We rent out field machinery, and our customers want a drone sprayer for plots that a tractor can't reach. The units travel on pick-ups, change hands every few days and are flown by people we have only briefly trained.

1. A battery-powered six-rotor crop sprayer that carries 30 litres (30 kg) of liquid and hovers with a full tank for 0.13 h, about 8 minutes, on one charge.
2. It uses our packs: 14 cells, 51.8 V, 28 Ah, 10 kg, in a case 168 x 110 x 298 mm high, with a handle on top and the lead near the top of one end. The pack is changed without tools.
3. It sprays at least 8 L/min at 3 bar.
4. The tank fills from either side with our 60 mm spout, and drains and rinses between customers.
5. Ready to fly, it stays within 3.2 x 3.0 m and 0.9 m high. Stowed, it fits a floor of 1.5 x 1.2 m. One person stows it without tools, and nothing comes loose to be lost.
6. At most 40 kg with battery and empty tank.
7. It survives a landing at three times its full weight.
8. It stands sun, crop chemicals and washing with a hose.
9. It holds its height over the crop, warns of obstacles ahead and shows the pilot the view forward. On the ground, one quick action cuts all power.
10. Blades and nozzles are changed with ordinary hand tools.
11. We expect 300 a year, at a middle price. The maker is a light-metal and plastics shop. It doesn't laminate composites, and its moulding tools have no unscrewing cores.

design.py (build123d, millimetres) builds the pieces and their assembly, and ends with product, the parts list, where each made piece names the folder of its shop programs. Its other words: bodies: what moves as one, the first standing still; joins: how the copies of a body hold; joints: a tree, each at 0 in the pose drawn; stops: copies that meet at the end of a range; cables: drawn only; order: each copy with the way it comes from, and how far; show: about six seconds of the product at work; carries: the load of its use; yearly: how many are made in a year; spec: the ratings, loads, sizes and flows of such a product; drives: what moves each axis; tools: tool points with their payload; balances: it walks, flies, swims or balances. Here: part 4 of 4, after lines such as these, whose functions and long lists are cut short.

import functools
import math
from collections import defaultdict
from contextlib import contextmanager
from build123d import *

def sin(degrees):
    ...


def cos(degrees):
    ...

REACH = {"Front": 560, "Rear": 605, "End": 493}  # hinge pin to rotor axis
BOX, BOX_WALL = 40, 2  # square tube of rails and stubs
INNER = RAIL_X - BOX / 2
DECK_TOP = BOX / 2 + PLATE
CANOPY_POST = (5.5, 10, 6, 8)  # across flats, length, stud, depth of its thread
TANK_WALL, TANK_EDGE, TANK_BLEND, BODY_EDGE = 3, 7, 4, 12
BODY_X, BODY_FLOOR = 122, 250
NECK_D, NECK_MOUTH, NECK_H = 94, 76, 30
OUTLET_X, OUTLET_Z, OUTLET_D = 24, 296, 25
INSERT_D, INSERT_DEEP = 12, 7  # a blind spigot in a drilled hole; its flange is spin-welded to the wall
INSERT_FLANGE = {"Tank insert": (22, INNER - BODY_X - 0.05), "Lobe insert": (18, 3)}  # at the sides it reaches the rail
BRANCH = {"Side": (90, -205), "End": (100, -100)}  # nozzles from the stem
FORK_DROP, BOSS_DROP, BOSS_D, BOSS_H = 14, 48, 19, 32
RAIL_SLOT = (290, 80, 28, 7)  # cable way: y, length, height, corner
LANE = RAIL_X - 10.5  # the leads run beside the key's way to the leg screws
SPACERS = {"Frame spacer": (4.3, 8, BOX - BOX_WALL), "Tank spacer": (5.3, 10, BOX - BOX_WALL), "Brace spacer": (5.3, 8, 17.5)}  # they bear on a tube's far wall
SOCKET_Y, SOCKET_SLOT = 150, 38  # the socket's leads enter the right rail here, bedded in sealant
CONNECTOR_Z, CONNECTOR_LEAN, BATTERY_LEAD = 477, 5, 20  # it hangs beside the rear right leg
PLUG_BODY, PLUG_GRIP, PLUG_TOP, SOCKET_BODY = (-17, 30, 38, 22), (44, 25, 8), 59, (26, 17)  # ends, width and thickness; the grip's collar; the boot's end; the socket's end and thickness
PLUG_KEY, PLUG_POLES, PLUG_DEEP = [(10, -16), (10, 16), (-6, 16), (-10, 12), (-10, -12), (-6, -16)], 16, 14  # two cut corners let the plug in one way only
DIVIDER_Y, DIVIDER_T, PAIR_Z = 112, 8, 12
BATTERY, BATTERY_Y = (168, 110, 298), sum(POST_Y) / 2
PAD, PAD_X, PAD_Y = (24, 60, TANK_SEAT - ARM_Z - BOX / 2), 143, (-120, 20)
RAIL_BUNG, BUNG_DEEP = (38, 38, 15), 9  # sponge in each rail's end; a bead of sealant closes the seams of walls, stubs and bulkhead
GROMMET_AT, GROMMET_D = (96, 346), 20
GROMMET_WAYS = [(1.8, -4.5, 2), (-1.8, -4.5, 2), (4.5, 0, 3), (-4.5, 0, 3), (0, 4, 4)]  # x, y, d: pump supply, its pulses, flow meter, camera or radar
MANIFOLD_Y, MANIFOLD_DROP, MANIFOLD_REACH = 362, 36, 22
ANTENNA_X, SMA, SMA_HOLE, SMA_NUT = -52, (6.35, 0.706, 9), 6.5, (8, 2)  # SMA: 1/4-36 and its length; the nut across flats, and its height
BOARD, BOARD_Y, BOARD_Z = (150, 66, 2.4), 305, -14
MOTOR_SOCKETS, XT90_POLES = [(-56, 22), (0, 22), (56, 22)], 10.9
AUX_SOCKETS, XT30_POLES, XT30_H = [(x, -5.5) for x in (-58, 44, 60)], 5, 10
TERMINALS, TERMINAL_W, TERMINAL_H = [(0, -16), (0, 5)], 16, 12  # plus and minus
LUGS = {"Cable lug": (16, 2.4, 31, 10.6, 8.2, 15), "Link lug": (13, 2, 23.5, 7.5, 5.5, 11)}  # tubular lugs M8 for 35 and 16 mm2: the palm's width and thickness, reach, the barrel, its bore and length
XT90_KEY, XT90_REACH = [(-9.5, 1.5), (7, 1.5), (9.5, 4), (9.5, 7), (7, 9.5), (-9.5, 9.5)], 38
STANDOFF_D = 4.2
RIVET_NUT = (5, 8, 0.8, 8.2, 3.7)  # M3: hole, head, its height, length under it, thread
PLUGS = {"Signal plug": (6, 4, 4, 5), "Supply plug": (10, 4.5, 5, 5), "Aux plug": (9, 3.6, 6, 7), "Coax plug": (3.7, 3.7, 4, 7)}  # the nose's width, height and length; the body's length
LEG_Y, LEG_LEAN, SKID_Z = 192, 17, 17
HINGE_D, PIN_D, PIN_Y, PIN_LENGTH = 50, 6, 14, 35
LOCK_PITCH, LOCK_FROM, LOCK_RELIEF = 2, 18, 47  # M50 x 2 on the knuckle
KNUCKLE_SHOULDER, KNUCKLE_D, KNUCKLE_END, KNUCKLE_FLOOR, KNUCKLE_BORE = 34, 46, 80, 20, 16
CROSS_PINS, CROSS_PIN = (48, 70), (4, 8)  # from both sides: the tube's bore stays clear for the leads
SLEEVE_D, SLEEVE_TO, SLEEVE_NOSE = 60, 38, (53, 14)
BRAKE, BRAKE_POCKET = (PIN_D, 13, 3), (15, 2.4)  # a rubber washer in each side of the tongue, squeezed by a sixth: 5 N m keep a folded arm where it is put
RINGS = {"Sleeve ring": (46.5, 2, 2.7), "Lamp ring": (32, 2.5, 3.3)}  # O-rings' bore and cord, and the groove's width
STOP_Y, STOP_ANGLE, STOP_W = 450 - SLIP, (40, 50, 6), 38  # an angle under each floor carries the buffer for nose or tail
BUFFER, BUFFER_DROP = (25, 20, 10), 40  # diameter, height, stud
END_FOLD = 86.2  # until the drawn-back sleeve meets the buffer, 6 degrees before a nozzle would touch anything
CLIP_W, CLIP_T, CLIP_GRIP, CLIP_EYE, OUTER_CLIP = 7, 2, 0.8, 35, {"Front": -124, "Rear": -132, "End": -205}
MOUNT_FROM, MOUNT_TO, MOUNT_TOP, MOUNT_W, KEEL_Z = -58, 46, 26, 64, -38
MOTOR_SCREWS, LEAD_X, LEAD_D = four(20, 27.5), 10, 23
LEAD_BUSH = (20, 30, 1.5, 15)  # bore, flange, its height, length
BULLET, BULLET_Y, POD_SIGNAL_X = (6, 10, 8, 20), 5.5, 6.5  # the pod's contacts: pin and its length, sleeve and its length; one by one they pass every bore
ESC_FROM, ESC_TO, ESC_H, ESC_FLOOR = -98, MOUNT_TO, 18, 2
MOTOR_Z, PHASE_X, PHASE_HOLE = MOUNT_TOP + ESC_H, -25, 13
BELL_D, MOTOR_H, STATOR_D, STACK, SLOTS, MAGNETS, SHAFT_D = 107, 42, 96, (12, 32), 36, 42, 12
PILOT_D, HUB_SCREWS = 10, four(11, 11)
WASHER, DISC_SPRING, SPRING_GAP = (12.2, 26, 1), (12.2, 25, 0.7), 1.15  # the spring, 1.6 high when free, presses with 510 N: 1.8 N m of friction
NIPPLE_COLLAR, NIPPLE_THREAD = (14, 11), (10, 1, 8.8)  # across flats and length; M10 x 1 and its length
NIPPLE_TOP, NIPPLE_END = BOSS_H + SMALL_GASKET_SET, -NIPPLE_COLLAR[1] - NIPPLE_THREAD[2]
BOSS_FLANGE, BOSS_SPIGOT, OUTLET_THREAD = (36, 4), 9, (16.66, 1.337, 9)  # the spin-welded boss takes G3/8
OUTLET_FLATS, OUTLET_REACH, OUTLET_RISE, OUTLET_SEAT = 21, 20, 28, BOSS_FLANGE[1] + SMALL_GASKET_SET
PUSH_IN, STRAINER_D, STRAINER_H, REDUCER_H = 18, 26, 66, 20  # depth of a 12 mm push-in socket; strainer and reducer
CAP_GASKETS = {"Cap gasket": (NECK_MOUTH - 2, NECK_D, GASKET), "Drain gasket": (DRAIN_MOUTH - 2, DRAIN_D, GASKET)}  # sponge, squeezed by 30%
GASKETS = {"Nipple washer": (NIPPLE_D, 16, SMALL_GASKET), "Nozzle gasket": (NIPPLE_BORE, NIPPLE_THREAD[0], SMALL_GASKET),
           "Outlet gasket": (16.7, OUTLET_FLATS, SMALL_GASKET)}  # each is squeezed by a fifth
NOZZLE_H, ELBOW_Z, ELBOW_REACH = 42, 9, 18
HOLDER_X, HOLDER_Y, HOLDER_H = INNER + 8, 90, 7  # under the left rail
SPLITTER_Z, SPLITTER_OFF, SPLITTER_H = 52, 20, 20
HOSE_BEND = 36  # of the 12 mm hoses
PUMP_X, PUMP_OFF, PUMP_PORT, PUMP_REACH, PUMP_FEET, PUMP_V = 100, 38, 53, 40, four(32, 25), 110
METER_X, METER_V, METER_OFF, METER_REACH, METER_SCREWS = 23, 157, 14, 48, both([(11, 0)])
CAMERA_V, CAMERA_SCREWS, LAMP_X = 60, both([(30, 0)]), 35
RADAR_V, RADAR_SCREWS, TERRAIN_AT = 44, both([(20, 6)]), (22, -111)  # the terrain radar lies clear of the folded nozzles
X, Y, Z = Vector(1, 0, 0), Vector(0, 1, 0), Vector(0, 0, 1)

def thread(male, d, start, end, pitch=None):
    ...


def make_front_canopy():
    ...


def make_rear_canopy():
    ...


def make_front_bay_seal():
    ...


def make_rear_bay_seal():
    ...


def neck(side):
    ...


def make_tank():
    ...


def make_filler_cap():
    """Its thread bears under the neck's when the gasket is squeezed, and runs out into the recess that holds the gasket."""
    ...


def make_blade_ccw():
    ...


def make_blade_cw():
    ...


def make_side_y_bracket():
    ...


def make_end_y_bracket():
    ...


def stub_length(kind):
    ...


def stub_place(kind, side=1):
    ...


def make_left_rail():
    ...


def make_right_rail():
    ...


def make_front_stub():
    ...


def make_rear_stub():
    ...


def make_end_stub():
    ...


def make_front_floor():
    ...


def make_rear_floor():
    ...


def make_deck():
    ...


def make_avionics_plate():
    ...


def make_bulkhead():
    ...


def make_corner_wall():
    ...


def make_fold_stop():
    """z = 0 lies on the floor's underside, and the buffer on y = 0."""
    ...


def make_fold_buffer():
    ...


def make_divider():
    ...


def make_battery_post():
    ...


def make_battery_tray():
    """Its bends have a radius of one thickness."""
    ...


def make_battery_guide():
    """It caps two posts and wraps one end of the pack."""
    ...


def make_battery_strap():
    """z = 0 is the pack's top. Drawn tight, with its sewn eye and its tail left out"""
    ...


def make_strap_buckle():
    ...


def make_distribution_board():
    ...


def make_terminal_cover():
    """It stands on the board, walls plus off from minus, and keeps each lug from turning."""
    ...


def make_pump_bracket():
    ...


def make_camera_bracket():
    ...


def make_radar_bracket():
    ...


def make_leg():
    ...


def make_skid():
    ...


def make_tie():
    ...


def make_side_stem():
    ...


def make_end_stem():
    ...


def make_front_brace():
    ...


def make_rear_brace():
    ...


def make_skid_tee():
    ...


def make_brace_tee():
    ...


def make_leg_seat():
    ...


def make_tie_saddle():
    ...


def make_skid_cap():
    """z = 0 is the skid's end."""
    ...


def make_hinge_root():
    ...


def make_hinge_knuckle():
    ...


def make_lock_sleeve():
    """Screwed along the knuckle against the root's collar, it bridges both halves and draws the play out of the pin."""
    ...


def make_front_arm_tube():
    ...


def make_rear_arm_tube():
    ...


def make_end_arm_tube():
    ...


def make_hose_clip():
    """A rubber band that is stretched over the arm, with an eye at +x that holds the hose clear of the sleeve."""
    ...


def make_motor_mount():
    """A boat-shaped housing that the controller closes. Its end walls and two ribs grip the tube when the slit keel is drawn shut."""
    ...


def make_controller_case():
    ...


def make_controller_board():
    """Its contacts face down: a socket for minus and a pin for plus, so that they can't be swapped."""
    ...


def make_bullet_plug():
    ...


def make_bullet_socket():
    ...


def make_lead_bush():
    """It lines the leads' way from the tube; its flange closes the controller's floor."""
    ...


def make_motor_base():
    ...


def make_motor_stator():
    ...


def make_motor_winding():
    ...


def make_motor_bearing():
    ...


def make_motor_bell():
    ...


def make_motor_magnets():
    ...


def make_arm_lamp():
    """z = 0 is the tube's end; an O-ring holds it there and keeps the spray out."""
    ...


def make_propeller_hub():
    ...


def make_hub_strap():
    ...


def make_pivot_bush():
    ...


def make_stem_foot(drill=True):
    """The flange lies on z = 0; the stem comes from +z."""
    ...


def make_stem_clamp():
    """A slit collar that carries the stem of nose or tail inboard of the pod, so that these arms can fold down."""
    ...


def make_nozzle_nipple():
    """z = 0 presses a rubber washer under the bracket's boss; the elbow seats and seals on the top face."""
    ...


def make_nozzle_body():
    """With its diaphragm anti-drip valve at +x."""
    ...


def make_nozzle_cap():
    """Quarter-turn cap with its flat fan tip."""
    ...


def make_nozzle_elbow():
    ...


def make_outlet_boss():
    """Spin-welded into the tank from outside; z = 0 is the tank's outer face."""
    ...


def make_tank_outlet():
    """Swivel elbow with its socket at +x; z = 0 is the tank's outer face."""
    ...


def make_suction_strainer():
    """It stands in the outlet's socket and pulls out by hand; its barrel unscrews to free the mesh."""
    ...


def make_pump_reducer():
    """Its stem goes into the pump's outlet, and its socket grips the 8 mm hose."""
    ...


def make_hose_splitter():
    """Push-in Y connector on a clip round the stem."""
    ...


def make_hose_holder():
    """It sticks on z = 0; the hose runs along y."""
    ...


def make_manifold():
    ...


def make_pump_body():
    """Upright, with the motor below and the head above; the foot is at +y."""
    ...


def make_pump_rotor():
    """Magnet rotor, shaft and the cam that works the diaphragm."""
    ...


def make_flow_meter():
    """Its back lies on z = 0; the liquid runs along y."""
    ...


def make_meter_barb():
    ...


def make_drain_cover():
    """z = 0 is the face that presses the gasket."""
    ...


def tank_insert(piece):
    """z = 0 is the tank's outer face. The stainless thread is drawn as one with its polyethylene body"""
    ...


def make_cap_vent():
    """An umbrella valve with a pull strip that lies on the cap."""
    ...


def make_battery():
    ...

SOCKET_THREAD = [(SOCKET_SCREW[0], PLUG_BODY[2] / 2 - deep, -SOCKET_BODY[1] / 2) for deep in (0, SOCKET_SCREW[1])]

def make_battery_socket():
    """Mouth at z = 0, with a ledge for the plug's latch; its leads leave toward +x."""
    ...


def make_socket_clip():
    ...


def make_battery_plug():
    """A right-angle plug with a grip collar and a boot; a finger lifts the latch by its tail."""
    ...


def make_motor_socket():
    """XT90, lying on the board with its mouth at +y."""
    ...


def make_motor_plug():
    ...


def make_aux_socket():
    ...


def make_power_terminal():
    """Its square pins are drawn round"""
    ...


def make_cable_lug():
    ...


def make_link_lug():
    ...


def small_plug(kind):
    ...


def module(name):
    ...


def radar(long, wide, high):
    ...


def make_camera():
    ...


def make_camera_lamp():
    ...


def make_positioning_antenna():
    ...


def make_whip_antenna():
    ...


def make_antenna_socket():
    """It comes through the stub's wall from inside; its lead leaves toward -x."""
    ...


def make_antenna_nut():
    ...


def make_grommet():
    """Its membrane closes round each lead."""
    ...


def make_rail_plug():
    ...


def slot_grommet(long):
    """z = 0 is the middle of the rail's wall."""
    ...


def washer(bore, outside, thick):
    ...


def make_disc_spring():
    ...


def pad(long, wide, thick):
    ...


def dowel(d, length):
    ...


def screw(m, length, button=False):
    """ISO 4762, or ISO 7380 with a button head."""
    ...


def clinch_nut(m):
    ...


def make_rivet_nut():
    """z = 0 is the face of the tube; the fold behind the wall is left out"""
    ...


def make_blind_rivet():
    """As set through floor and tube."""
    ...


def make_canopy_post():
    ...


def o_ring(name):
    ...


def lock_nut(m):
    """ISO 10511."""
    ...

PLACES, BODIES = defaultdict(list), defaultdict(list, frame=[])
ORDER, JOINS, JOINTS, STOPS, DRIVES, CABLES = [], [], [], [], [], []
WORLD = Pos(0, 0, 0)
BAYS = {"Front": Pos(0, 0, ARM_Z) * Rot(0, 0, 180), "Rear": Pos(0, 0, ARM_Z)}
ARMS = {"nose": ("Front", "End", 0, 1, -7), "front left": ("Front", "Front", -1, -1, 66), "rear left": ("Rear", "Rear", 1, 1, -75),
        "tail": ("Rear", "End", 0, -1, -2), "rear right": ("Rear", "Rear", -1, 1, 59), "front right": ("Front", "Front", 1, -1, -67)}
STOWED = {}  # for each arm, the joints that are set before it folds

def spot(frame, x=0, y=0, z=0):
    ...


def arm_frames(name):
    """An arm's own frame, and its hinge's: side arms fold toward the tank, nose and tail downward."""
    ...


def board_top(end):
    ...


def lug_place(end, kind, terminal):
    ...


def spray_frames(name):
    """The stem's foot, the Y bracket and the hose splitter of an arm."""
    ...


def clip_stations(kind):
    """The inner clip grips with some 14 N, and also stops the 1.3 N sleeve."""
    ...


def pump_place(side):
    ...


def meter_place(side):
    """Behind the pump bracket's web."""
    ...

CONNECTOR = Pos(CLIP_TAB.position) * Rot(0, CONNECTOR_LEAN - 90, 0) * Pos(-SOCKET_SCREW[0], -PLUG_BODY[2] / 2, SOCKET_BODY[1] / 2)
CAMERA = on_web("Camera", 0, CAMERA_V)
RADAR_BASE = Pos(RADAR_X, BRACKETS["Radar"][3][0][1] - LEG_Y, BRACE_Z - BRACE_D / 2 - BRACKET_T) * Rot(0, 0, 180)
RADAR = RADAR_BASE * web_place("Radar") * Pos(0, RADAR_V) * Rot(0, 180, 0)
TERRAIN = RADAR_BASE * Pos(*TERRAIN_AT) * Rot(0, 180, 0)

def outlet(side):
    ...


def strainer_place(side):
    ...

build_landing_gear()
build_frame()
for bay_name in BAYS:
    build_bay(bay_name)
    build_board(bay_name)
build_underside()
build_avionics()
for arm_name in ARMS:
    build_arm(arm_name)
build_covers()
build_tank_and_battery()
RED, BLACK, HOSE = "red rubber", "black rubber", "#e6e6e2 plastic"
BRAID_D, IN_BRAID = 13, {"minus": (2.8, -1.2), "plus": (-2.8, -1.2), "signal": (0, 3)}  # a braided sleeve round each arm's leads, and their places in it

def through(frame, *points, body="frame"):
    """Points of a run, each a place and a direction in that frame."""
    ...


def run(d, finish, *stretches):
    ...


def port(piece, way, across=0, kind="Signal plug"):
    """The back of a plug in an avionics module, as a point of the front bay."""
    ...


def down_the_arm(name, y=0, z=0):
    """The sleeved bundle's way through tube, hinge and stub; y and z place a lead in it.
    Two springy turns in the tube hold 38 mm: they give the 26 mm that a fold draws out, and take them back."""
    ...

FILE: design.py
def wire_arm(name):
    end, kind, side = ARMS[name][:3]
    arm, bay, body, front = arm_frames(name)[0], BAYS[end], f"{name} arm", BAYS["Front"]
    x, y = MOTOR_SOCKETS[side + 1]
    contacts = MOUNT_TOP + ESC_FLOOR
    for pole, lead, colour in ((1, "minus", BLACK), (-1, "plus", RED)):
        plug = Vector(x - pole * XT90_POLES / 2, y + XT90_REACH, 5.5)
        run(5.5, colour, through(arm, ((LEAD_X, pole * BULLET_Y, contacts - BULLET[3]), -Z), ((LEAD_X - 20, 3.5 * pole, -12), -X), body=body), down_the_arm(name, *IN_BRAID[lead]),
            through(board_top(end), *[(plug + (side * 18, 18, 2), -side * X)] * abs(side), (plug, -Y)))
    throttle, lamp = ([((LEAD_X + s * POD_SIGNAL_X, 0, z), -Z) for z in (contacts - PLUGS["Signal plug"][3], MOUNT_TOP - LEAD_BUSH[3])] for s in (-1, 1))
    run(BRAID_D, BLACK, down_the_arm(name))
    signal = through(arm, *throttle, ((LEAD_X - 24, 0, -7), -X), body=body) + down_the_arm(name, *IN_BRAID["signal"])
    if end == "Front":
        rise = [((2, 363, 15), (0.3, 0, 1))] if side == 0 else [((side * 70, 368, 10), (-side, -0.6, 0.3)), ((side * 33, 362, 28), (-side, 0, 0.4))]
        run(3, BLACK, signal, through(bay, *rise, (port("Flight controller", Y, -21 * side or -7), -Y)))
    else:
        lane, row = LANE + 3.3 * side, 320 + 3.3 * side
        run(3, BLACK, signal, through(bay, ((-30 + 50 * side, 354 + 6 * side, 12), (-0.6 - 0.5 * side, -0.6, 0)), ((6 - INNER, row, 8), (-1, -0.2, 0)), ((-lane, 300, 12), (0, -1, 0.3)),
                                      ((-lane, 268, 15), -Y), ((-lane, SOCKET_Y + 12, 15), -Y), ((-lane, DIVIDER_Y, 2), -Y), ((-lane, -262, 2), -Y)),
            through(front, ((INNER - 6, 284 + 3.3 * side, 6), (-1, 0.1, 0.1)), ((70 + 12 * side, 286, 14), (-1, 0, 0.3)), ((26 + 10 * side, 286, 30), (-1, 0, 0.2)), (port("Flight controller", -Y, 14 + 10 * side), Y)))
    for phase in (60, 180, 300):
        px, py = PHASE_X - 3.2 * cos(phase), 3.2 * sin(phase)
        run(5.5, BLACK, through(arm, ((px, py, contacts + 1.6), Z), ((px, py, MOTOR_Z + 10), Z), ((-29.8, 2 * py, MOTOR_Z + 28), (-0.6, 0, 1)), body=body))
    run(2, BLACK, through(arm, *lamp, ((MOUNT_TO - 12, 0, 0), X), body=body))


def plumb_arm(name):
    end, kind, side = ARMS[name][:3]
    arm, body = arm_frames(name)[0], f"{name} arm"
    style, _, fork, splitter = spray_frames(name)
    way, (inner, outer) = Vector(side, side == 0, 0), clip_stations(kind)
    start = through(BAYS[end], (Vector(0, MANIFOLD_Y, -DECK_TOP - MANIFOLD_DROP) + way * MANIFOLD_REACH, way))
    if side:
        start += through(arm, ((-REACH[kind] - 90, -12 * side, -42), X))
    else:
        start += through(BAYS[end], ((STOP_W / 2 + 13, STOP_Y, -DECK_TOP - MANIFOLD_DROP), Y))
    run(8, HOSE, start, through(arm, ((inner - 20, 0, -CLIP_EYE - 2), (1, 0, 0.12)), ((inner + CLIP_W / 2, 0, -CLIP_EYE), X), (((inner + outer) / 2, 0, -CLIP_EYE - 6), X),
                                ((outer + CLIP_W, 0, -CLIP_EYE), X), body=body), through(splitter, ((SPLITTER_OFF, 0, SPLITTER_H), -Z), body=body))
    for x in BRANCH[style]:
        out = math.copysign(1, x)
        target = (x - out * ELBOW_REACH, 0, ELBOW_Z - BOSS_DROP)
        y = min((6, -6), key=lambda y: math.dist(spot(splitter, SPLITTER_OFF, y), spot(fork, *target)))
        aside = (fork.inverse() * splitter * Pos(SPLITTER_OFF, y)).position.Y
        run(6, HOSE, through(splitter, ((SPLITTER_OFF, y, -SPLITTER_H), -Z), body=body),
            through(fork, ((out * 28, aside, -8), (out, 0, -0.6 if abs(x) < 150 else -0.4)), (target, (out, 0, -0.3)), body=body))


def lug_mouth(end, kind, terminal):
    """Where a lead leaves its lug's barrel, along x."""
    _, _, reach, d, *_ = LUGS[kind]
    return lug_place(end, kind, terminal) * Pos(reach, 0, d / 2)


def wire_frame():
    front, rear = BAYS["Front"], BAYS["Rear"]
    run(BATTERY_LEAD, BLACK, through(rear, ((-BATTERY[0] / 2, BATTERY_Y, 82), (-1, 0, 0.25)), ((-178, SOCKET_Y + 12, 50), (-0.6, -0.1, -0.8))), through(CONNECTOR, ((PLUG_TOP, 0, PLUG_BODY[3] / 2), -X)))
    for terminal, s, colour in zip(TERMINALS, (1, -1), (RED, BLACK)):
        row = BOARD_Y + terminal[1]
        run(11, BLACK, through(CONNECTOR, ((SOCKET_BODY[0], -s * PLUG_POLES / 2, -SOCKET_BODY[1] / 2), X)),  # the socket's pair rises in front of the leg
            through(rear, ((-191, SOCKET_Y - 13 - 6 * s, s - 36), (0.25, -0.05, 1)), ((-INNER - BOX, SOCKET_Y - 1 - 6 * s, 2 * s - 4), (0.75, 0.55, 0.4 + 0.08 * s)), ((-LANE, SOCKET_Y + 60, 6 * s), Y),
                    ((-LANE, row - 34, 6 * s), Y), ((34 - LANE, row, 6 * s), X)), through(lug_mouth("Rear", "Cable lug", terminal), ((0, 0, 0), -X)))
        lane = LANE + 3 - 4.5 * s  # one above the other at the legs, side by side over the tank's bolts
        run(8, colour, through(lug_mouth("Rear", "Link lug", terminal), ((0, 0, 0), X)),
            through(rear, ((LANE - 28, row, 4.5 * s), X), ((LANE, row - 28, 4.5 * s), -Y), ((LANE, 175, 4.5 * s), -Y), ((lane, DIVIDER_Y, 0), -Y),
                    ((lane, -100, 3), -Y), ((LANE, -175, 4.5 * s + 3), -Y), ((LANE, 28 - row, 4.5 * s), -Y), ((LANE - 28, -row, 4.5 * s), -X)), through(lug_mouth("Front", "Link lug", terminal), ((0, 0, 0), -X)))
    gx, gy = GROMMET_AT
    aux = [Vector(x, BOARD_Y + y, BOARD_Z + BOARD[2] + XT30_H + PLUGS["Aux plug"][3]) for x, y in AUX_SOCKETS]
    for side, plug in ((1, aux[2]), (-1, aux[0])):
        pump = pump_place(-side)
        ways = [(side * gx + x, gy + y) for x, y, _ in GROMMET_WAYS]
        for pole, colour, way in ((1, RED, ways[0]), (-1, BLACK, ways[1])):
            run(2, colour, through(front, (plug + X * pole * XT30_POLES / 2, Z), (plug + Vector(pole * XT30_POLES / 2 + 3 * side, 10, 10), (0.5 * side, 1, 0)),
                                   ((way[0] - 8 * side, gy - 18, 8), (0.7 * side, 1, -0.6)), ((*way, -14), -Z), ((*way, -28), -Z)),
                through(pump, ((-1.2 * pole, -24, 68), -Z)))

        def to_hub(d, start, way, k):
            """In through the grommet, and up to the sensor hub."""
            run(d, BLACK, start, through(front, ((*way, -30), Z), ((*way, -12), Z), ((side * (84 - 4 * k), 358, 20), (-0.4 * side, 0.1, 1)),
                                         ((side * (52 - 4 * k), 372 - 3 * k, 36), (-side, 0.3, 0)), (port("Sensor hub", -Y, side * (24 - 8 * k)), Y)))

        outer, inner = ways[2:4][::side]
        to_hub(3, through(pump, ((5 * side, -24, 68), Z)), outer, 0)
        to_hub(3, through(meter_place(-side), ((-side * 14, -17, 10), -Y)) + through(front, ((side * 44, 290, -130), (0.2 * side, 1, 0.3)), ((side * 66, 342, -96), (0.4 * side, 0.3, 1))), inner, 1)
        if side < 0:
            to_hub(4, through(CAMERA, ((-52, 0, 12), -X)), ways[4], 2)
        else:
            to_hub(4, through(RADAR, ((-33, -18, 8), -X)) + through(WORLD, ((-195, -272, 190), (-0.2, 0, -1)), ((-213, -272, 166), -X), ((-228, -272, 215), (0.05, 0, 1)),
                                                                   ((-190, -290, 340), (0.3, -0.2, 1)), ((-160, -345, 510), (0.5, -0.1, 1))), ways[4], 2)
    run(3, BLACK, through(RADAR, ((33, -24, 8), X)), through(RADAR_BASE, ((-58, -30, -8), -Y)), through(TERRAIN, ((33, 0, 8), -X)))
    for pole, colour in ((1, RED), (-1, BLACK)):
        off = pole * XT30_POLES / 2
        run(2, colour, through(front, (aux[1] + X * off, Z), ((46 + off, 290, 18), (0.3, -0.7, 1)), ((56 + off, 286 - pole, 30), (1, 0.2, 0.3)), (port("Power module", -Y, off - 8, "Aux plug"), Y)))
    for y in (7, -7):
        run(4, RED, through(front, (port("Flight controller", X, y, "Supply plug"), X), (port("Power module", -X, -y, "Supply plug"), X)))
    run(4, RED, through(front, (port("Power module", Y, 10, "Supply plug"), Y), ((30, 376, 50), -X), ((-36, 376, 44), -X), ((-54, 390, 33), Y), (port("Sensor hub", -X, 5, "Supply plug"), X)))
    run(4, BLACK, through(front, (port("Flight controller", -X), -X), (port("Radio receiver", X), -X)))
    run(4, BLACK, through(front, (port("Flight controller", Y, 7), Y), (port("Sensor hub", -Y), Y)))
    run(4, BLACK, through(front, (port("Sensor hub", -X, -7), -X), ((-74, 380, 30), -Y), (port("Radio receiver", Y), -Y)))
    run(4, BLACK, through(front, (port("Sensor hub", X), X), (port("Positioning module", -X), X)))
    for side in (1, -1):
        place = front * stub_place("Front", side)
        for s, piece, way in ((1, "Positioning module", -Y), (-1, "Radio receiver", Y)):
            socket_at = port(piece, way, 8 * side * s, "Coax plug")
            far = side != s
            lead = through(place, ((ANTENNA_X - 3, 0, s * 13), -X), ((ANTENNA_X - 30, 7, s * 11), -X), ((-stub_length("Front"), 7, 11), -X))
            over = [((side * 60, 363, 17), (-side, -0.1, 0.3)), ((0, 362 + 4 * s, 46), (-side, 0, 0))] if far else [((side * 84, 362, 20), (-0.3 * side, -0.3, 1))]
            run(2, BLACK, lead, through(front, *over, (socket_at, -way)))


def plumb_frame():
    for side in (1, -1):
        meter, pump = meter_place(side), pump_place(side)
        sump, arch = BODY_FLOOR + TANK_WALL + 5.5 - OUTLET_Z, -METER_REACH - HOSE_BEND
        run(11, HOSE, through(outlet(side), ((0, 0, -4), -Z), ((0, 0, -BOSS_SPIGOT - 4), -Z), ((sump, 0, -90), -Z)))  # the elbow's soft, weighted pick-up lies on the floor
        run(12, HOSE, through(strainer_place(side), ((0, 0, STRAINER_H), Z)),
            through(meter, ((0, arch, 5 + 2 * HOSE_BEND), -Y), ((0, arch - HOSE_BEND, 5 + HOSE_BEND), -Z), ((0, arch, 5), Y), ((0, -METER_REACH, METER_OFF), Y)))
        run(12, HOSE, through(meter, ((0, METER_REACH, METER_OFF), Y), ((0, METER_REACH + HOSE_BEND, METER_OFF - HOSE_BEND), -Z), ((0, METER_REACH, METER_OFF - 2 * HOSE_BEND), -Y)),
            through(pump, ((-side * (PUMP_REACH + HOSE_BEND), 0, PUMP_PORT - HOSE_BEND), Z), ((-side * PUMP_REACH, 0, PUMP_PORT), side * X)))
        inlet = (0, MANIFOLD_Y - MANIFOLD_REACH, -DECK_TOP - MANIFOLD_DROP), Y
        out = PUMP_REACH + REDUCER_H
        loop = through(pump, ((side * out, 0, PUMP_PORT), side * X), ((side * (out + 25), -10, PUMP_PORT + 22), (0, -0.4, 1)), ((side * out, -20, PUMP_PORT + 44), -side * X))
        if side < 0:
            run(8, HOSE, loop, through(BAYS["Front"], ((30, 310, -50), -X), inlet))
        else:
            run(8, HOSE, loop, through(BAYS["Rear"], ((74, -318, -48), -X), ((44, -288, -48), Y), ((44, -262, -48), Y), ((74, -234, -40), X), ((127, -LEG_Y, -30), Y),
                                       *(((HOLDER_X, s * HOLDER_Y, -BOX / 2 - HOLDER_H), Y) for s in (-1, 1)), ((127, LEG_Y, -30), Y), ((127, 230, -32), Y), ((60, 296, -45), (-1, 0.3, -0.15)), inlet))


wire_frame()
plumb_frame()
for arm_name in ARMS:
    wire_arm(arm_name)
    plumb_arm(arm_name)


# ================================================================ parts list

def made(names, material, finish, **more):
    return {name: {"folder": name.lower().replace(" ", "_"), "material": material, "finish": finish, **more} for name in names.split(", ")}


def bought(name, material, finish, grams, *threads, **more):
    return {"bought": name, "material": material, "finish": finish, "grams": grams, **({"threads": list(threads)} if threads else {}), **more}


def sockets(m, points, start, end):
    return [thread(False, m, (x, y, start), (x, y, end)) for x, y in points]


def sma(male, start, end):
    return thread(male, SMA[0], (0, 0, start), (0, 0, end), SMA[1])


ALLOY, ANODISED, PLASTIC, YELLOW = "aluminium 6061-T6", "black anodised", "black plastic", "#f2c200 plastic"
MOTOR = "brushless outrunner motor 9620, 100 KV, 14S, 90 A peak, IPX6"
CONTROLLER = "field-oriented speed controller 14S, 80 A, 150 A peak, potted in its case"
PUMP = "brushless diaphragm pump with motor and driver, 44-61 V 150 W, 5 L/min, 3.5 bar, IP67"
NOZZLE = "spray nozzle M10x1 with anti-drip valve and 110 degree flat fan tip, size 02"  # twelve pass 9.5 L/min at 3 bar
METER = "turbine flow meter 5 V, 0.3-6 L/min, with brass barbs and cap nuts for 12 mm hose"
FPV = "camera 12 V 6 W with two lamps"
# Through bolts take nylon-insert nuts; screws in tapped metal have a locking patch
STANDARDS = {"Cap screw": "ISO4762 {} stainless", "Button screw": "ISO7380 {} stainless", "Lock nut": "ISO10511 {} stainless", "Clinch nut": "CLINCH {}", "Standoff": "STANDOFF {}"}

PIECES = {
    **made("Left rail, Right rail, Front stub, Rear stub, End stub, Front floor, Rear floor, Deck, Avionics plate, Bulkhead, Corner wall, Divider, Battery post, Fold stop", ALLOY, ANODISED),
    **made("Leg, Skid, Tie, Front brace, Rear brace, Skid tee, Brace tee, Leg seat, Tie saddle, Hinge root, Stem clamp, Side stem, End stem", ALLOY, ANODISED),
    **made("Hinge knuckle", ALLOY, ANODISED, threads=[thread(True, HINGE_D, (KNUCKLE_SHOULDER, 0, 0), (LOCK_FROM, 0, 0), LOCK_PITCH)]),
    **made("Lock sleeve", ALLOY, ANODISED, threads=[thread(False, HINGE_D, (LOCK_FROM, 0, 0), (SLEEVE_TO, 0, 0), LOCK_PITCH)]),
    **made("Motor mount", "aluminium A380", "black paint"),
    **made("Propeller hub, Hub strap", "aluminium 7075-T6", ANODISED),
    **made("Pivot bush", "stainless steel 303", "stainless steel"),
    **made("Pump bracket, Camera bracket, Radar bracket, Battery tray", "aluminium 5052-H32", ANODISED),
    **made("Front canopy, Rear canopy", "ASA", "#f5e000 plastic"),
    **made("Battery guide", "acetal (POM)", PLASTIC),
    **made("Terminal cover", "PA6-GF30 V0", PLASTIC),
    **made("Front bay seal, Rear bay seal", "foam", BLACK),
    **made("Tank", "HDPE", "white plastic"),
    **made("Filler cap", "PP", PLASTIC),
    **made("Blade CCW, Blade CW", "PA6-GF30", "#2c2c30 plastic"),
    **made("Stem foot, Side Y bracket, End Y bracket", "PA6-GF30", PLASTIC),
    **made("Skid cap, Hose clip", "rubber EPDM", BLACK),
    **made("Nozzle nipple", "brass C360", "brass", threads=[thread(True, NIPPLE_THREAD[0], (0, 0, NIPPLE_END), (0, 0, -NIPPLE_COLLAR[1] - 2), NIPPLE_THREAD[1])]),
    **made("Distribution board", "FR4", "green plastic"),
    **{f"{kind} arm tube": bought(f"carbon fibre tube 40 x 36 x {reach + MOUNT_TO - KNUCKLE_FLOOR}", "carbon fibre", "#141416 plastic", round(0.37 * (reach + MOUNT_TO - KNUCKLE_FLOOR)))
       for kind, reach in REACH.items()},
    "Motor base": bought(MOTOR, "aluminium", ANODISED, 110, *sockets(4, MOTOR_SCREWS, 0, 9.5)),
    "Motor stator": bought(MOTOR, "silicon steel", "steel", 270),
    "Motor winding": bought(MOTOR, "copper", "copper", 150),
    "Motor bearing": bought(MOTOR, "bearing steel", "steel", 21),
    "Motor bell": bought(MOTOR, "aluminium and steel", ANODISED, 170, *sockets(4, HUB_SCREWS, MOTOR_H, MOTOR_H - 10)),
    "Motor magnets": bought(MOTOR, "neodymium", "nickel", 80),
    "Controller case": bought(CONTROLLER, "aluminium", ANODISED, 110),
    "Controller board": bought(CONTROLLER, "FR4", "green plastic", 55),
    "Arm lamp": bought("navigation lamp 5 V 1 W for 40 mm tube", "PC", "#e4dfe2 plastic", 18),
    "Pump body": bought(PUMP, "PP", PLASTIC, 300, *(thread(False, 4, (x, PUMP_OFF, z), (x, PUMP_OFF - 9, z)) for x, z in PUMP_FEET)),
    "Pump rotor": bought(PUMP, "stainless steel", "steel", 88),
    "Flow meter": bought(METER, "acetal", "white plastic", 24, *sockets(3, METER_SCREWS, 0, 8), *(thread(False, 12, (0, s * 21, METER_OFF), (0, s * 13, METER_OFF), 1) for s in (1, -1))),
    "Meter barb": bought(METER, "brass", "brass", 16, thread(True, 12, (0, 0, 21), (0, 0, 13), 1)),
    "Manifold": bought("push-in cross manifold, 8 mm tube, 10 bar", "PBT", PLASTIC, 22, *sockets(4, [(0, 0)], 0, -12)),
    "Hose holder": bought("self-adhesive clip for 8 mm tube", "PA6", PLASTIC, 1),
    "Hose splitter": bought("push-in Y connector 8-6-6 on a 20 mm tube clip", "PBT", PLASTIC, 10),
    "Nozzle elbow": bought("miniature push-in elbow M6, 6 mm tube, 10 bar", "PBT", PLASTIC, 6, thread(True, 6, (0, 0, 0), (0, 0, -5))),
    "Nozzle body": bought(NOZZLE, "acetal", PLASTIC, 26, thread(False, NIPPLE_THREAD[0], (0, 0, 0), (0, 0, -10), NIPPLE_THREAD[1])),
    "Nozzle cap": bought(NOZZLE, "acetal", YELLOW, 8),
    "Outlet boss": bought("spin-weld tank fitting G3/8", "HDPE", "white plastic", 5, thread(False, OUTLET_THREAD[0], (0, 0, BOSS_FLANGE[1]), (0, 0, -BOSS_SPIGOT), OUTLET_THREAD[1])),
    "Tank outlet": bought("push-in swivel elbow G3/8, 12 mm tube, with weighted pick-up hose", "nickel-plated brass", "nickel", 58,
                          thread(True, OUTLET_THREAD[0], (0, 0, OUTLET_SEAT), (0, 0, OUTLET_SEAT - OUTLET_THREAD[2]), OUTLET_THREAD[1])),
    "Pump reducer": bought("push-in reducer, 12 mm stem to 8 mm tube, 10 bar", "PBT", PLASTIC, 5),
    "Suction strainer": bought("in-line strainer, 50 mesh, screwed barrel, 12 mm stem and push-in socket", "PP", "white plastic", 18),
    **{name: bought(f"blind spin-weld tank boss {d} x {high:.0f} with a stainless M5 thread", "HDPE", "white plastic", 5, *sockets(5, [(0, 0)], high, TANK_WALL - INSERT_DEEP))
       for name, (d, high) in INSERT_FLANGE.items()},
    "Drain cover": bought("screw cap for a 44 mm neck, 5 mm pitch", "PP", PLASTIC, 14),
    **{name: bought(f"flat gasket {bore} x {outside} x {thick}", "rubber FKM", BLACK, round(0.0014 * (outside ** 2 - bore ** 2) * thick, 1)) for name, (bore, outside, thick) in GASKETS.items()},
    **{name: bought(f"closed-cell EPDM sponge gasket {bore} x {outside} x {thick}", "foam", BLACK, round(0.0002 * (outside ** 2 - bore ** 2) * thick, 1)) for name, (bore, outside, thick) in CAP_GASKETS.items()},
    "Cap vent": bought("umbrella vent valve for a 6 mm hole", "silicone", "#a8a8a8 plastic", 0.6),
    "Rubber pad": bought("self-adhesive rubber pad 24 x 60 x 7", "rubber EPDM", BLACK, 8),
    "Rail bung": bought("closed-cell EPDM sponge block 38 x 38 x 15", "foam", BLACK, 3),
    "Fold buffer": bought("rubber buffer 25 x 20, one stud M6 x 10, chloroprene 70 Shore A", "rubber CR", BLACK, 20, thread(True, 6, (0, 0, 0), (0, 0, -BUFFER[2]))),
    "Fold washer": bought("friction washer 6 x 13 x 3, polyurethane rubber 90 Shore A", "polyurethane rubber", BLACK, 0.4),
    "Lead bush": bought("flanged plain bush 20 x 23 x 16.5, flange 30, plastic", "PA6-GF30", PLASTIC, 3),
    "Blind rivet": bought("blind rivet 4 x 8, dome, aluminium, grip 3 to 5", "aluminium AlMg3.5", "aluminium", 0.7, set=True),
    "Canopy post": bought("hexagon standoff M3 x 10, male and female, stainless", "stainless steel 303", "stainless steel", 2, thread(True, 3, (0, 0, 0), (0, 0, -CANOPY_POST[2])),
                          *sockets(3, [(0, 0)], CANOPY_POST[1], CANOPY_POST[1] - CANOPY_POST[3])),
    "Canopy washer": bought("self-adhesive rubber washer 3.2 x 8 x 1.2", "rubber EPDM", BLACK, 0.2),
    "Grommet": bought("rubber membrane grommet for a 20 mm hole, five leads, 2 mm panel", "rubber", BLACK, 2, flexible=True),
    "Socket grommet": bought("oblong rubber grommet 38 x 28, 2 mm panel", "rubber", BLACK, 1, flexible=True),
    "Rail plug": bought("rubber blanking grommet for a 9.5 mm hole, 2 mm panel", "rubber", BLACK, 0.5),
    "Slot grommet": bought("oblong rubber grommet 80 x 28, 2 mm panel", "rubber", BLACK, 2, flexible=True),
    **{name: bought(f"aluminium round spacer {bore} x {outside} x {length}", "aluminium", ANODISED, round(0.0021 * (outside ** 2 - bore ** 2) * length, 1)) for name, (bore, outside, length) in SPACERS.items()},
    "Signal plug": bought("keyed signal plug, 4 poles, 1.25 mm pitch, 1 A", "PA6", "white plastic", 0.2),
    "Supply plug": bought("keyed supply plug, 3 poles, 3 mm pitch, 5 A", "PA6", PLASTIC, 0.6),
    "Coax plug": bought("MCX coaxial plug, 50 ohm", "brass", "brass", 1),
    "Bullet plug": bought("6 mm bullet plug in an insulating sleeve, 130 A peak", "brass", PLASTIC, 4),
    "Bullet socket": bought("6 mm bullet socket in an insulating sleeve, 130 A peak", "brass", "red plastic", 4),
    "Battery": bought("hard-cased lithium-ion battery pack 14S 51.8 V 28 Ah, 25 C, with protection board and thermistor", "PC-ABS", "#cfd0d2 plastic", 10000),
    "Battery strap": bought("polyester webbing strap 25 x 1100 with its sewn-on cam buckle, 1000 N", "fabric", "#8c8f92 plastic", 20),
    "Strap buckle": bought("polyester webbing strap 25 x 1100 with its sewn-on cam buckle, 1000 N", "zinc", "black paint", 30),
    "Battery socket": bought("anti-spark battery socket, right-angle, for cable, two 12 mm poles, keyed, 300 A steady, 600 A for 10 s", "PA6", PLASTIC, 70, thread(False, 3, *SOCKET_THREAD)),
    "Socket clip": bought("nylon P-clip for 28 mm, 12 wide", "PA6", PLASTIC, 3),
    "Battery plug": bought("anti-spark battery plug, right-angle, two 12 mm poles, keyed, latching, 300 A steady, 600 A for 10 s", "PA6", PLASTIC, 55),
    "Motor socket": bought("XT90 right-angle board socket, 90 A peak", "PA6", YELLOW, 8),
    "Motor plug": bought("XT90 cable plug, 90 A peak", "PA6", YELLOW, 8),
    "Aux socket": bought("XT30 upright board socket, 15 A", "PA6", YELLOW, 1),
    "Aux plug": bought("XT30 cable plug, 15 A", "PA6", YELLOW, 1),
    "Power terminal": bought("press-fit board terminal M8, 16 x 16, 36 pins, 340 A", "brass", "nickel", 23, *sockets(8, [(0, 0)], TERMINAL_H, 1)),
    "Cable lug": bought("tubular cable lug M8, 35 mm2", "copper", "nickel", 11),
    "Link lug": bought("tubular cable lug M8, 16 mm2", "copper", "nickel", 4.5),
    "Flight controller": bought("flight controller 5 V 3 W with three inertial units and two barometers", "aluminium", "#8a1f1f paint", 90),
    "Power module": bought("power module 14S to 12 V 4 A and 5 V 3 A, with voltage sensing", "aluminium", ANODISED, 45),
    "Radio receiver": bought("radio and video link 2.4 GHz, 12 V 4 W", "aluminium", "grey paint", 45),
    "Positioning module": bought("RTK satellite receiver for two antennas, CAN, 5 V 1 W", "aluminium", "grey paint", 50),
    "Sensor hub": bought("CAN and pulse hub for pumps, meters, camera and radars, 12 V", "ABS", PLASTIC, 30),
    "Antenna socket": bought("SMA bulkhead socket, right-angle, sealed, 50 ohm", "brass", "brass", 4, sma(True, SMA[2], -BOX_WALL)),
    "Antenna nut": bought("SMA panel nut 1/4-36", "brass", "brass", 0.4, sma(False, 0, SMA_NUT[1])),
    "Positioning antenna": bought("helical satellite antenna, SMA plug", "ASA", PLASTIC, 20, sma(False, SMA_NUT[1], SMA[2] + 0.5)),
    "Whip antenna": bought("whip antenna 2.4 GHz, SMA plug", "ASA", PLASTIC, 10, sma(False, SMA_NUT[1], SMA[2] + 0.5)),
    "Camera": bought(FPV, "aluminium", ANODISED, 70, *sockets(3, CAMERA_SCREWS, 0, 8)),
    "Camera lamp": bought(FPV, "PC", "white plastic", 2),
    "Obstacle radar": bought("obstacle radar 24 GHz, CAN, 12 V 2 W", "ASA", "#4a4648 plastic", 85, *sockets(3, RADAR_SCREWS, 0, 8)),
    "Terrain radar": bought("terrain radar 24 GHz, CAN, 12 V 2 W", "ASA", PLASTIC, 70, *sockets(3, RADAR_SCREWS, 0, 8)),
    "Rivet nut M3": bought("blind rivet nut M3, flat head, for a 2 mm wall, stainless", "stainless steel 304", "stainless steel", 1.2, *sockets(3, [(0, 0)], RIVET_NUT[4] - RIVET_NUT[3], -RIVET_NUT[3])),
    "Hinge pin": {"bought": f"ISO2338 {PIN_D}x{PIN_LENGTH} stainless", "finish": "stainless steel"},  # the shut sleeve also keeps it in
    "Cross pin": {"bought": f"ISO2338 {CROSS_PIN[0]}x{CROSS_PIN[1]} stainless", "finish": "stainless steel"},  # pressed in wet with the tube's epoxy
    "Blade washer": bought("nylon shim washer 12.2 x 26 x 1", "PA6", "white plastic", 0.5),
    "Disc spring": bought("disc spring DIN 2093 C, 25 x 12.2 x 0.7, 600 N", "stainless spring steel 301", "stainless steel", 2.1, flexible=True),
    **{name: {"bought": f"ORING {bore}x{cord}"} for name, (bore, cord, _) in RINGS.items()},
    **{name: {"bought": STANDARDS[kind].format(size), "finish": "stainless steel"} for name in PLACES for kind, _, size in [name.rpartition(" ")] if kind in STANDARDS},
}


def copies(piece, shape):
    return [place * shape for place in PLACES[piece]]


if __name__ == "__main__":
    assembly = Compound(children=[
        *copies("Left rail", make_left_rail()),  # Left rail
        *copies("Right rail", make_right_rail()),  # Right rail
        *copies("Front stub", make_front_stub()),  # Front stub
        *copies("Rear stub", make_rear_stub()),  # Rear stub
        *copies("End stub", make_end_stub()),  # End stub
        *copies("Front floor", make_front_floor()),  # Front floor
        *copies("Rear floor", make_rear_floor()),  # Rear floor
        *copies("Deck", make_deck()),  # Deck
        *copies("Avionics plate", make_avionics_plate()),  # Avionics plate
        *copies("Bulkhead", make_bulkhead()),  # Bulkhead
        *copies("Corner wall", make_corner_wall()),  # Corner wall
        *copies("Divider", make_divider()),  # Divider
        *copies("Battery post", make_battery_post()),  # Battery post
        *copies("Battery tray", make_battery_tray()),  # Battery tray
        *copies("Battery guide", make_battery_guide()),  # Battery guide
        *copies("Fold stop", make_fold_stop()),  # Fold stop
        *copies("Terminal cover", make_terminal_cover()),  # Terminal cover
        *copies("Front bay seal", make_front_bay_seal()),  # Front bay seal
        *copies("Rear bay seal", make_rear_bay_seal()),  # Rear bay seal
        *copies("Distribution board", make_distribution_board()),  # Distribution board
        *copies("Pump bracket", make_pump_bracket()),  # Pump bracket
        *copies("Camera bracket", make_camera_bracket()),  # Camera bracket
        *copies("Radar bracket", make_radar_bracket()),  # Radar bracket
        *copies("Front canopy", make_front_canopy()),  # Front canopy
        *copies("Rear canopy", make_rear_canopy()),  # Rear canopy
        *copies("Tank", make_tank()),  # Tank
        *copies("Filler cap", make_filler_cap()),  # Filler cap
        *copies("Leg", make_leg()),  # Leg
        *copies("Skid", make_skid()),  # Skid
        *copies("Tie", make_tie()),  # Tie
        *copies("Front brace", make_front_brace()),  # Front brace
        *copies("Rear brace", make_rear_brace()),  # Rear brace
        *copies("Skid tee", make_skid_tee()),  # Skid tee
        *copies("Brace tee", make_brace_tee()),  # Brace tee
        *copies("Leg seat", make_leg_seat()),  # Leg seat
        *copies("Tie saddle", make_tie_saddle()),  # Tie saddle
        *copies("Skid cap", make_skid_cap()),  # Skid cap
        *copies("Hinge root", make_hinge_root()),  # Hinge root
        *copies("Hinge knuckle", make_hinge_knuckle()),  # Hinge knuckle
        *copies("Lock sleeve", make_lock_sleeve()),  # Lock sleeve
        *copies("Hose clip", make_hose_clip()),  # Hose clip
        *copies("Motor mount", make_motor_mount()),  # Motor mount
        *copies("Propeller hub", make_propeller_hub()),  # Propeller hub
        *copies("Hub strap", make_hub_strap()),  # Hub strap
        *copies("Pivot bush", make_pivot_bush()),  # Pivot bush
        *copies("Blade CCW", make_blade_ccw()),  # Blade CCW
        *copies("Blade CW", make_blade_cw()),  # Blade CW
        *copies("Stem foot", make_stem_foot()),  # Stem foot
        *copies("Stem clamp", make_stem_clamp()),  # Stem clamp
        *copies("Side stem", make_side_stem()),  # Side stem
        *copies("End stem", make_end_stem()),  # End stem
        *copies("Side Y bracket", make_side_y_bracket()),  # Side Y bracket
        *copies("End Y bracket", make_end_y_bracket()),  # End Y bracket
        *copies("Nozzle nipple", make_nozzle_nipple()),  # Nozzle nipple
        *copies("Brace spacer", washer(*SPACERS["Brace spacer"])),  # Brace spacer
        *copies("Slot grommet", slot_grommet(RAIL_SLOT[1])),  # Slot grommet
        *copies("Socket grommet", slot_grommet(SOCKET_SLOT)),  # Socket grommet
        *copies("Rail plug", make_rail_plug()),  # Rail plug
        *copies("Frame spacer", washer(*SPACERS["Frame spacer"])),  # Frame spacer
        *copies("Socket clip", make_socket_clip()),  # Socket clip
        *copies("Battery socket", make_battery_socket()),  # Battery socket
        *copies("Standoff M3x8", washer(3, STANDOFF_D, 8)),  # Standoff M3x8
        *copies("Manifold", make_manifold()),  # Manifold
        *copies("Grommet", make_grommet()),  # Grommet

        *copies("Sleeve ring", o_ring("Sleeve ring")),  # Sleeve ring
        *copies("Motor socket", make_motor_socket()),  # Motor socket
        *copies("Aux socket", make_aux_socket()),  # Aux socket
        *copies("Power terminal", make_power_terminal()),  # Power terminal
        *copies("Cable lug", make_cable_lug()),  # Cable lug
        *copies("Link lug", make_link_lug()),  # Link lug
        *copies("Motor plug", make_motor_plug()),  # Motor plug
        *copies("Aux plug", small_plug("Aux plug")),  # Aux plug
        *copies("Camera", make_camera()),  # Camera
        *copies("Camera lamp", make_camera_lamp()),  # Camera lamp
        *copies("Flow meter", make_flow_meter()),  # Flow meter
        *copies("Meter barb", make_meter_barb()),  # Meter barb
        *copies("Pump body", make_pump_body()),  # Pump body
        *copies("Pump rotor", make_pump_rotor()),  # Pump rotor
        *copies("Obstacle radar", radar(66, 66, 16)),  # Obstacle radar
        *copies("Terrain radar", radar(66, 70, 22)),  # Terrain radar
        *copies("Flight controller", module("Flight controller")),  # Flight controller
        *copies("Signal plug", small_plug("Signal plug")),  # Signal plug
        *copies("Supply plug", small_plug("Supply plug")),  # Supply plug
        *copies("Coax plug", small_plug("Coax plug")),  # Coax plug
        *copies("Bullet plug", make_bullet_plug()),  # Bullet plug
        *copies("Bullet socket", make_bullet_socket()),  # Bullet socket
        *copies("Antenna socket", make_antenna_socket()),  # Antenna socket
        *copies("Antenna nut", make_antenna_nut()),  # Antenna nut
        *copies("Power module", module("Power module")),  # Power module
        *copies("Radio receiver", module("Radio receiver")),  # Radio receiver
        *copies("Sensor hub", module("Sensor hub")),  # Sensor hub
        *copies("Positioning module", module("Positioning module")),  # Positioning module
        *copies("Positioning antenna", make_positioning_antenna()),  # Positioning antenna
        *copies("Whip antenna", make_whip_antenna()),  # Whip antenna
        *copies("End arm tube", make_end_arm_tube()),  # End arm tube
        *copies("Cross pin", dowel(*CROSS_PIN)),  # Cross pin
        *copies("Hinge pin", dowel(PIN_D, PIN_LENGTH)),  # Hinge pin
        *copies("Controller case", make_controller_case()),  # Controller case
        *copies("Controller board", make_controller_board()),  # Controller board
        *copies("Motor base", make_motor_base()),  # Motor base
        *copies("Motor stator", make_motor_stator()),  # Motor stator
        *copies("Motor winding", make_motor_winding()),  # Motor winding
        *copies("Motor bearing", make_motor_bearing()),  # Motor bearing
        *copies("Motor bell", make_motor_bell()),  # Motor bell
        *copies("Motor magnets", make_motor_magnets()),  # Motor magnets
        *copies("Arm lamp", make_arm_lamp()),  # Arm lamp
        *copies("Lamp ring", o_ring("Lamp ring")),  # Lamp ring
        *copies("Nipple washer", washer(*GASKETS["Nipple washer"])),  # Nipple washer
        *copies("Nozzle elbow", make_nozzle_elbow()),  # Nozzle elbow
        *copies("Nozzle gasket", washer(*GASKETS["Nozzle gasket"])),  # Nozzle gasket
        *copies("Nozzle body", make_nozzle_body()),  # Nozzle body
        *copies("Nozzle cap", make_nozzle_cap()),  # Nozzle cap
        *copies("Hose splitter", make_hose_splitter()),  # Hose splitter
        *copies("Blade washer", washer(*WASHER)),  # Blade washer
        *copies("Disc spring", make_disc_spring()),  # Disc spring
        *copies("Front arm tube", make_front_arm_tube()),  # Front arm tube
        *copies("Rear arm tube", make_rear_arm_tube()),  # Rear arm tube
        *copies("Rubber pad", pad(*PAD)),  # Rubber pad
        *copies("Hose holder", make_hose_holder()),  # Hose holder
        *copies("Tank outlet", make_tank_outlet()),  # Tank outlet
        *copies("Outlet gasket", washer(*GASKETS["Outlet gasket"])),  # Outlet gasket
        *copies("Suction strainer", make_suction_strainer()),  # Suction strainer
        *copies("Tank insert", tank_insert("Tank insert")),  # Tank insert
        *copies("Lobe insert", tank_insert("Lobe insert")),  # Lobe insert
        *copies("Cap gasket", washer(*CAP_GASKETS["Cap gasket"])),  # Cap gasket
        *copies("Cap vent", make_cap_vent()),  # Cap vent
        *copies("Drain cover", make_drain_cover()),  # Drain cover
        *copies("Drain gasket", washer(*CAP_GASKETS["Drain gasket"])),  # Drain gasket
        *copies("Tank spacer", washer(*SPACERS["Tank spacer"])),  # Tank spacer
        *copies("Rail bung", pad(*RAIL_BUNG)),  # Rail bung
        *copies("Fold buffer", make_fold_buffer()),  # Fold buffer
        *copies("Fold washer", washer(*BRAKE)),  # Fold washer
        *copies("Lead bush", make_lead_bush()),  # Lead bush
        *copies("Canopy post", make_canopy_post()),  # Canopy post
        *copies("Canopy washer", washer(3.2, 8, 1.2)),  # Canopy washer
        *copies("Battery", make_battery()),  # Battery
        *copies("Battery strap", make_battery_strap()),  # Battery strap
        *copies("Strap buckle", make_strap_buckle()),  # Strap buckle
        *copies("Battery plug", make_battery_plug()),  # Battery plug
        *copies("Button screw M3x6", screw(3, 6, True)),  # Button screw M3x6
        *copies("Button screw M3x8", screw(3, 8, True)),  # Button screw M3x8
        *copies("Button screw M3x10", screw(3, 10, True)),  # Button screw M3x10
        *copies("Button screw M3x12", screw(3, 12, True)),  # Button screw M3x12
        *copies("Button screw M4x8", screw(4, 8, True)),  # Button screw M4x8
        *copies("Button screw M4x12", screw(4, 12, True)),  # Button screw M4x12
        *copies("Button screw M4x30", screw(4, 30, True)),  # Button screw M4x30
        *copies("Button screw M4x35", screw(4, 35, True)),  # Button screw M4x35
        *copies("Button screw M4x40", screw(4, 40, True)),  # Button screw M4x40
        *copies("Button screw M4x45", screw(4, 45, True)),  # Button screw M4x45
        *copies("Button screw M5x30", screw(5, 30, True)),  # Button screw M5x30
        *copies("Button screw M5x50", screw(5, 50, True)),  # Button screw M5x50
        *copies("Cap screw M4x10", screw(4, 10)),  # Cap screw M4x10
        *copies("Cap screw M4x16", screw(4, 16)),  # Cap screw M4x16
        *copies("Cap screw M4x20", screw(4, 20)),  # Cap screw M4x20
        *copies("Cap screw M4x25", screw(4, 25)),  # Cap screw M4x25
        *copies("Cap screw M4x30", screw(4, 30)),  # Cap screw M4x30
        *copies("Cap screw M4x50", screw(4, 50)),  # Cap screw M4x50
        *copies("Cap screw M4x55", screw(4, 55)),  # Cap screw M4x55
        *copies("Cap screw M5x12", screw(5, 12)),  # Cap screw M5x12
        *copies("Cap screw M8x12", screw(8, 12)),  # Cap screw M8x12
        *copies("Cap screw M8x25", screw(8, 25)),  # Cap screw M8x25
        *copies("Clinch nut M3", clinch_nut(3)),  # Clinch nut M3
        *copies("Clinch nut M4", clinch_nut(4)),  # Clinch nut M4
        *copies("Lock nut M4", lock_nut(4)),  # Lock nut M4
        *copies("Outlet boss", make_outlet_boss()),  # Outlet boss
        *copies("Pump reducer", make_pump_reducer()),  # Pump reducer
        *copies("Rivet nut M3", make_rivet_nut()),  # Rivet nut M3
        *copies("Blind rivet", make_blind_rivet()),  # Blind rivet
    ])

TURNS = 4 * 360
SPRAYING = {f"{name} rotor": arm[3] * TURNS + STOWED[name][f"{name} rotor"] for name, arm in ARMS.items()} | {"left pump": TURNS, "right pump": TURNS}
UNLOCKED = {name: value for stowed in STOWED.values() for name, value in stowed.items() if "rotor" not in name}
FOLDS = [{f"{name} fold": angle for name, angle in turn.items()} for turn in ({"rear left": 102, "rear right": 102, "nose": END_FOLD, "tail": END_FOLD}, {"front left": 88, "front right": 88})]  # the rear arms lie inside
FLOWS = [{"of": "water", "bar": 0.05, "in": spot(neck(1), z=NECK_H - 10), "out": spot(strainer_place(1), z=STRAINER_H - 3), "bore": 8},
         {"of": "water", "bar": 3.5, "in": spot(PLACES["Nozzle elbow"][0], ELBOW_REACH - 2, 0, ELBOW_Z), "out": spot(PLACES["Nozzle cap"][0], z=-9), "bore": 2.5}]

product = {
    "name": "Crop spraying hexacopter, 30 litres",
    "yearly": 300,
    "pieces": PIECES,
    "bodies": dict(BODIES),
    "joins": JOINS,
    "joints": JOINTS,
    "stops": STOPS,
    "drives": DRIVES,
    "tools": [{"on": "Tank-1", "at": [0, -65, 520], "payload_kg": 30}],
    "balances": True,
    # 51.8 V from the battery, 190 A in loaded hover and 540 A for 10 s: its sleeved lead, the hanging plug and socket, 35 mm2 pair to the rear board, and from lug to lug a 16 mm2 pair
    #   through the left rail to the front board. Each board and its terminals pass 280 A at most; in those 10 s the two pairs warm by 12 and 15 K.
    #   Pulling the battery plug cuts every drive; the machine has no stop button, and disarming stops the rotors.
    #   The pack's own board guards its cells; the rotors' feed has no fuse, since a blown one would drop the aircraft.
    # Each rotor: XT90 on its bay's board, sleeved 6 mm2 pair through stub, hinge and tube to the bullets under its controller (32 A hover, 90 A for 10 s), three
    #   6 mm2 phases to the stator, a 5 V pair to the lamp, and a throttle and CAN lead to the flight controller (the rear three through the right rail). No brakes or encoders.
    # Each pump: XT30 behind a 5 A fuse on the front board, 2.5 A, a pair through the floor's grommet; its pulse lead comes from the sensor hub.
    # Power module (XT30 at both ends, 5 A fuse): two separate leads take 5 V, 0.6 A and the battery's voltage to the flight controller, a third 12 V, 1.4 A to the sensor hub.
    # From the sensor hub: CAN to the flight controller; 5 V and CAN to the positioning module; 12 V and the camera's video to the radio link; two flow meters; the camera;
    #   and the obstacle radar, which passes 12 V and CAN on to the terrain radar. No signal plug carries over 0.5 A. Four coaxial leads reach the antennas' sockets.
    # Liquid: pick-up, tank outlet, strainer, 12 mm hose, flow meter, pump, reducer, 8 mm hose, manifold (right pump front, left pump rear), arm hose, splitter, 6 mm hose, nozzle.
    "cables": CABLES,
    "order": ORDER,
    "show": [{"move": SPRAYING, "seconds": 3, "steady": True}, {"move": UNLOCKED, "seconds": 1}, *({"move": fold, "seconds": 1.2} for fold in FOLDS)],
    "carries": [{"on": ["Tank-1"], "newtons": 300}],
    "spec": {"grams": 36200, "volts": 51.8, "watts": 9700, "run_hours": 0.13, "flows": FLOWS},
}
